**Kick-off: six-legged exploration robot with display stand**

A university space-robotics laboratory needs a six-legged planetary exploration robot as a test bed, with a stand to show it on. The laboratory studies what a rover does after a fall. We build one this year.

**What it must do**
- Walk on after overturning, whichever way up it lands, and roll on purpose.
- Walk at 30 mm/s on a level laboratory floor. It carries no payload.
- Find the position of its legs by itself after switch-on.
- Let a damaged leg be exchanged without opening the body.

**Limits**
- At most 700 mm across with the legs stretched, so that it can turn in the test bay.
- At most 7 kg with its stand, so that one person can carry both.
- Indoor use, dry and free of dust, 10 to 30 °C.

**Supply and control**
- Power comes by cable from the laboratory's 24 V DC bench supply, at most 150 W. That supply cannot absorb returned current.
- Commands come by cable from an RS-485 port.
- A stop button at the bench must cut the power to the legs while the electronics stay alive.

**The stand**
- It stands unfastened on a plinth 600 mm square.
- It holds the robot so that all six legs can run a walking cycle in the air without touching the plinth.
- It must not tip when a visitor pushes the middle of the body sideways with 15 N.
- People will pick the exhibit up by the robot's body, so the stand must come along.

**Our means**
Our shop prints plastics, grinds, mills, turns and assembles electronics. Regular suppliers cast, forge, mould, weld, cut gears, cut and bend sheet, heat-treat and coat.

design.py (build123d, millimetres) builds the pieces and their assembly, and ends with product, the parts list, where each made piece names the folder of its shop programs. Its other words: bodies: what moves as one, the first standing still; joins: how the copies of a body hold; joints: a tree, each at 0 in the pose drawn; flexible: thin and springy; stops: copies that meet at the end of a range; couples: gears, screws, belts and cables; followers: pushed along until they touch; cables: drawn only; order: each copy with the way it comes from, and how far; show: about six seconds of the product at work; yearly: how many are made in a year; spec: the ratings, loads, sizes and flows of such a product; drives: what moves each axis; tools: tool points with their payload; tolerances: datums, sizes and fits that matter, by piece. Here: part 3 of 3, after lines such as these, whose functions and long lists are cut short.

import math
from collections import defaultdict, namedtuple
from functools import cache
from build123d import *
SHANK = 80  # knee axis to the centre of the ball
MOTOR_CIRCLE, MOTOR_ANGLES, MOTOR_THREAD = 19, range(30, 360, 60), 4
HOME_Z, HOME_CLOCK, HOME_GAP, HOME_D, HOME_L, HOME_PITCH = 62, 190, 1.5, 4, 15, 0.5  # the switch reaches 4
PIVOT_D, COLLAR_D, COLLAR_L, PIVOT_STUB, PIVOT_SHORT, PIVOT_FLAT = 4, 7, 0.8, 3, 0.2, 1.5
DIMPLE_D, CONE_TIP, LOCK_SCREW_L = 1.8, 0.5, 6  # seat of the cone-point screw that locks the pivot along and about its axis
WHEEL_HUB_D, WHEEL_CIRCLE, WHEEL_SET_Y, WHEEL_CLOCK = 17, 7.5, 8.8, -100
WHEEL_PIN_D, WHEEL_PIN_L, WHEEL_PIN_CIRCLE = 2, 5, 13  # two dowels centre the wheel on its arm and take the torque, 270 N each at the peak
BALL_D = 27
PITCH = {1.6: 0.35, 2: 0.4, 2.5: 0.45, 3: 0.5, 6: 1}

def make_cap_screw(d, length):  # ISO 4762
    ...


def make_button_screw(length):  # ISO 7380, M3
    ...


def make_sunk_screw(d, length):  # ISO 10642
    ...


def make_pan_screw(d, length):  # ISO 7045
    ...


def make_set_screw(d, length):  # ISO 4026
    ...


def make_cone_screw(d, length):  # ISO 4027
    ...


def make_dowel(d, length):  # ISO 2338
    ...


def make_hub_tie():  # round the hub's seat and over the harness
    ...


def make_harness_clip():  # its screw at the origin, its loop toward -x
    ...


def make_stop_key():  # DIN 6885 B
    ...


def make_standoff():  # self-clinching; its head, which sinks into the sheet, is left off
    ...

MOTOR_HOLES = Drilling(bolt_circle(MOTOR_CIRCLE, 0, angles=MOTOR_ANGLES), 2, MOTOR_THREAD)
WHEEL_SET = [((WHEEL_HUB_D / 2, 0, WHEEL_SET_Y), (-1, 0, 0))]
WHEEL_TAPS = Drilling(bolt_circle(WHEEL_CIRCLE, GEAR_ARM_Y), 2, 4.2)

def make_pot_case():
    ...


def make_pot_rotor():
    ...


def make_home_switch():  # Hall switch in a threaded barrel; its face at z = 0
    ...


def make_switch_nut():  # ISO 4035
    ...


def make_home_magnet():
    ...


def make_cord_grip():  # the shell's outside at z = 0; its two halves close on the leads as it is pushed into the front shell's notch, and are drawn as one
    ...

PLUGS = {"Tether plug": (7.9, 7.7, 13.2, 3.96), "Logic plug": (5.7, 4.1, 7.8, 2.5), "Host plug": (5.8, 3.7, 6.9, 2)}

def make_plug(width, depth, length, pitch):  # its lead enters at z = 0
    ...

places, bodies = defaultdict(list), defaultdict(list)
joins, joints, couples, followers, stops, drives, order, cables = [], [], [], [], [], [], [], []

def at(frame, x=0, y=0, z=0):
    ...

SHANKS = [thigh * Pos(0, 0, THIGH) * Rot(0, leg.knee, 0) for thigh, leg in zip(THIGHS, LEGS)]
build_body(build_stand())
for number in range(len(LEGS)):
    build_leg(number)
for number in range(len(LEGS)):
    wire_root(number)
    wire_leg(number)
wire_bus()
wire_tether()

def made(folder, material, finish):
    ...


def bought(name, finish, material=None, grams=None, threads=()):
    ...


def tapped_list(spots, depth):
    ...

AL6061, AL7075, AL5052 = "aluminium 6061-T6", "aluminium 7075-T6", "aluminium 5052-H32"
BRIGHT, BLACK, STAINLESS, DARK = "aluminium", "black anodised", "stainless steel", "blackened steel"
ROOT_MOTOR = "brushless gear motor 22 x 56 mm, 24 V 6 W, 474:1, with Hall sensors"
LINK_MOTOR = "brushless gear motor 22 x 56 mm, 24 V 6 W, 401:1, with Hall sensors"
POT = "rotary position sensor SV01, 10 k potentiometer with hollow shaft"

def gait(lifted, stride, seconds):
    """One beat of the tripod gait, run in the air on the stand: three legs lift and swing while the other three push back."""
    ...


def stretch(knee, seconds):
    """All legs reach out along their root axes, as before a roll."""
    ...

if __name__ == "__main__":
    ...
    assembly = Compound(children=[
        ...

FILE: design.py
        *[place * make_dowel(WHEEL_PIN_D, WHEEL_PIN_L) for place in places["Wheel dowel"]],  # Wheel dowel
        *[place * make_stop_key() for place in places["Stop key"]],  # Stop key
        *[place * make_pot_case() for place in places["Potentiometer"]],  # Potentiometer
        *[place * make_pot_rotor() for place in places["Potentiometer rotor"]],  # Potentiometer rotor
        *[place * make_home_switch() for place in places["Home switch"]],  # Home switch
        *[place * make_switch_nut() for place in places["Switch nut"]],  # Switch nut
        *[place * make_home_magnet() for place in places["Home magnet"]],  # Home magnet

        *[place * make_cord_grip() for place in places["Cord grip"]],  # Cord grip
        *[place * make_harness_clip() for place in places["Harness clip"]],  # Harness clip
        *[place * make_hub_tie() for place in places["Hub tie"]],  # Hub tie
        *[place * make_plug(*PLUGS["Tether plug"]) for place in places["Tether plug"]],  # Tether plug
        *[place * make_plug(*PLUGS["Logic plug"]) for place in places["Logic plug"]],  # Logic plug
        *[place * make_plug(*PLUGS["Host plug"]) for place in places["Host plug"]],  # Host plug
        *[place * make_standoff() for place in places["Standoff"]],  # Standoff
        *[place * make_sunk_screw(6, 20) for place in places["Post screw"]],  # Post screw
        *[place * make_cap_screw(6, 20) for place in places["Saddle screw"]],  # Saddle screw
        *[place * make_cap_screw(3, 10) for place in places["Strut screw"]],  # Strut screw
        *[place * make_sunk_screw(3, 12) for place in places["Cradle screw"]],  # Cradle screw
        *[place * make_cap_screw(3, 30) for place in places["Jaw screw"]],  # Jaw screw
        *[place * make_button_screw(10) for place in places["Flange screw"]],  # Flange screw
        *[place * make_button_screw(12) for place in places["End flange screw"]],  # End flange screw
        *[place * make_pan_screw(3, 8) for place in places["Carrier screw"]],  # Carrier screw
        *[place * make_pan_screw(2.5, 6) for place in places["Board screw"]],  # Board screw
        *[place * make_sunk_screw(3, 8) for place in places["Shell screw"]],  # Shell screw
        *[place * make_sunk_screw(2, 8) for place in places["Root screw"]],  # Root screw
        *[place * make_cap_screw(2.5, 8) for place in places["Cheek screw"]],  # Cheek screw
        *[place * make_sunk_screw(2, 6) for place in places["Wheel screw"]],  # Wheel screw
        *[place * make_cap_screw(2, 8) for place in places["Motor screw"]],  # Motor screw
        *[place * make_pan_screw(2, 4) for place in places["Tube screw"]],  # Tube screw
        *[place * make_pan_screw(2, 4) for place in places["Joint board screw"]],  # Joint board screw
        *[place * make_cone_screw(2, LOCK_SCREW_L) for place in places["Pivot lock screw"]],  # Pivot lock screw
        *[place * make_set_screw(1.6, 4) for place in places["Foot screw"]],  # Foot screw
    ])

product = {
    "name": "Six-legged planetary exploration robot on its stand",
    "yearly": 1,
    "pieces": {
        "Base plate": made("base_plate", AL6061, "dark grey anodised aluminium"),
        "Stand post": made("stand_post", "stainless steel 303", STAINLESS),
        "Saddle": made("saddle", AL6061, BRIGHT),
        "Strut": made("strut", AL6061, BRIGHT),
        "Cradle": made("cradle", AL6061, BRIGHT),
        "Jaw": made("jaw", AL6061, BRIGHT),
        "Front shell": made("front_shell", AL6061, BLACK),
        "Rear shell": made("rear_shell", AL6061, BLACK),
        "Core": made("core", AL6061, BRIGHT),
        "Carrier": made("carrier", AL5052, BRIGHT),
        "Shell post": made("shell_post", AL6061, BRIGHT),
        "Driver board": made("driver_board", "FR4", "green plastic"),
        "Power board": made("power_board", "FR4", "green plastic"),
        "Controller board": made("controller_board", "FR4", "green plastic"),
        "Root sleeve": made("root_sleeve", AL7075, BRIGHT),
        "Root hub": made("root_hub", AL6061, BLACK),
        "Stop ring": made("stop_ring", "stainless steel 304", STAINLESS),
        "Switch bracket": made("switch_bracket", "stainless steel 304", STAINLESS),
        "Bearing spacer": made("bearing_spacer", AL6061, BRIGHT),
        "Bearing cap": made("bearing_cap", AL7075, BLACK),
        "Hip cross": made("hip_cross", AL7075, BRIGHT),
        "Gear cheek": made("gear_cheek", AL5052, BRIGHT),
        "Cranked cheek": made("cranked_cheek", AL5052, BRIGHT),
        "Link head": made("link_head", AL7075, BRIGHT),
        "Thigh tube": made("thigh_tube", AL7075, BLACK),
        "Knee fork": made("knee_fork", AL7075, BRIGHT),
        "Shank tube": made("shank_tube", AL7075, BLACK),
        "Foot": made("foot", "acetal (POM)", "#efe9cc plastic"),
        "Pivot shaft": made("pivot_shaft", "stainless steel 420", STAINLESS),
        "Joint board": made("joint_board", "FR4", "#2e9e68 plastic"),
        "Root gearmotor": bought(ROOT_MOTOR, "steel", "steel", 121, tapped_list(MOTOR_HOLES.spots, MOTOR_THREAD)),
        "Root gearmotor shaft": bought(ROOT_MOTOR, "steel", "steel", 5),
        "Link gearmotor": bought(LINK_MOTOR, "steel", "steel", 121, tapped_list(MOTOR_HOLES.spots, MOTOR_THREAD)),
        "Link gearmotor shaft": bought(LINK_MOTOR, "steel", "steel", 4),
        # The bevel pairs are no stock size: a gear maker bores, taps, case-hardens and grinds them to order
        "Bevel pinion": bought("bevel gear m1 z13, 25 degrees, case-hardened steel, blind 6 mm D bore, ground 4 mm nose", "steel", "steel", 6),
        "Bevel wheel": bought("bevel gear m1 z20, 25 degrees, case-hardened steel, 4 mm bore, tapped and reamed hub", "steel", "steel", 9,
                              tapped_list(WHEEL_TAPS.spots, WHEEL_TAPS.depth) + tapped_list(WHEEL_SET, (WHEEL_HUB_D - PIVOT_D) / 2)),
        "Root bearing inner ring": bought("ball bearing 6705ZZ 25x32x4", "steel", "steel", 3),
        "Root bearing outer ring": bought("ball bearing 6705ZZ 25x32x4", "steel", "steel", 4),
        "Pinion bearing": bought("plain bush 4x5.5x3, steel with PTFE lining", "steel", "steel", 0.25),
        "Pivot bush": bought("flanged plain bush 4x5.5x4, steel with PTFE lining", "steel", "steel", 0.5),
        "Pivot shim": bought("shim washer DIN 988 4x8x0.2", "steel", "steel", 0.06),
        "Cheek dowel": bought("ISO2338 2.5x6", STAINLESS),
        "Wheel dowel": bought("ISO2338 2x5", STAINLESS),
        "Stop key": bought("parallel key DIN 6885 B 2x2x8", "steel", "steel", 0.25),
        "Potentiometer": bought(POT, "black plastic", "PPS", 0.3),
        "Potentiometer rotor": bought(POT, "white plastic", "PPS", 0.1),
        "Home switch": bought("Hall-effect switch M4x0.5 x 15, 3 to 24 V, open drain", STAINLESS, "stainless steel", 1.2,
                              [{"male": True, "d": HOME_D, "pitch": HOME_PITCH, "from": (0, 0, 0), "to": (0, 0, -HOME_L)}]),
        "Switch nut": bought("ISO4035 M4x0.5", STAINLESS),
        "Home magnet": bought("MAGNET 3x2", "nickel"),
        "Cord grip": bought("strain relief bushing for 7 mm cord, 11 mm hole, 2 mm panel", "black plastic", "PA66", 0.6),
        "Hub tie": bought("cable tie 2.5 x 160", "white plastic", "PA66", 0.4) | {"flexible": True},
        "Harness clip": bought("P-clip for 3.5 mm cable, 6 wide, coated loop", STAINLESS, "stainless steel", 0.5),
        "Tether plug": bought("plug JST VHR-2N with crimp contacts, 10 A", "white plastic", "PA66", 1),
        "Logic plug": bought("plug JST XHP-2 with crimp contacts, 3 A", "white plastic", "PA66", 0.3),
        "Host plug": bought("plug JST PHR-2 with crimp contacts, 2 A", "white plastic", "PA66", 0.2),
        "Standoff": bought("STANDOFF M2.5x6", STAINLESS),
        "Post screw": bought("ISO10642 M6x20", STAINLESS),
        "Saddle screw": bought("ISO4762 M6x20", STAINLESS),
        "Strut screw": bought("ISO4762 M3x10", STAINLESS),
        "Cradle screw": bought("ISO10642 M3x12", STAINLESS),
        "Jaw screw": bought("ISO4762 M3x30", STAINLESS),
        "Flange screw": bought("ISO7380 M3x10", STAINLESS),
        "End flange screw": bought("ISO7380 M3x12", STAINLESS),
        "Carrier screw": bought("ISO7045 M3x8", STAINLESS),
        "Board screw": bought("ISO7045 M2.5x6", STAINLESS),
        "Shell screw": bought("ISO10642 M3x8", "copper", "steel"),  # copper-plated
        "Root screw": bought("ISO10642 M2x8", STAINLESS),
        "Cheek screw": bought("ISO4762 M2.5x8", DARK),
        "Wheel screw": bought("ISO10642 M2x6", STAINLESS),
        "Motor screw": bought("ISO4762 M2x8", STAINLESS),
        "Tube screw": bought("ISO7045 M2x4", STAINLESS),
        "Joint board screw": bought("ISO7045 M2x4", STAINLESS),
        "Pivot lock screw": bought("cone-point set screw ISO 4027, M2 by 6", DARK, "steel", 0.1,
                                   [{"male": True, "d": 2, "pitch": PITCH[2], "from": (0, 0, 0), "to": (0, 0, (2 - CONE_TIP) / 2 - LOCK_SCREW_L)}]),
        "Foot screw": bought("ISO4026 M1.6x4", DARK),
    },
    "bodies": bodies,
    "joins": joins,
    "joints": joints,
    "couples": couples,
    "followers": followers,
    "stops": stops,
    "drives": drives,
    "tools": [{"on": f"Foot-{n + 1}", "at": at(shank, z=SHANK + BALL_D / 2), "payload_kg": 0} for n, shank in enumerate(SHANKS)],
    "cables": cables,
    "order": order,
    "tolerances": {"together": [["Gear cheek", "Hip cross"]]},  # the dowel's seat is reamed through the seated cheek, and the two are marked as a set
    "show": [gait(False, 25, 0.9), gait(True, 25, 1.5), stretch(15, 1.9), {"move": {drive["joint"]: 0 for drive in drives}, "seconds": 2.3}],
    "spec": {
        "grams": 6000,
        "volts": 24,
        "watts": 150,  # all 18 bridges at their limit, and the logic
        "loads": [{"joint": drive["joint"], "newton_metres": drive["rated"]} for drive in drives if drive["joint"].endswith("5")],  # the six legs are alike
    },
}
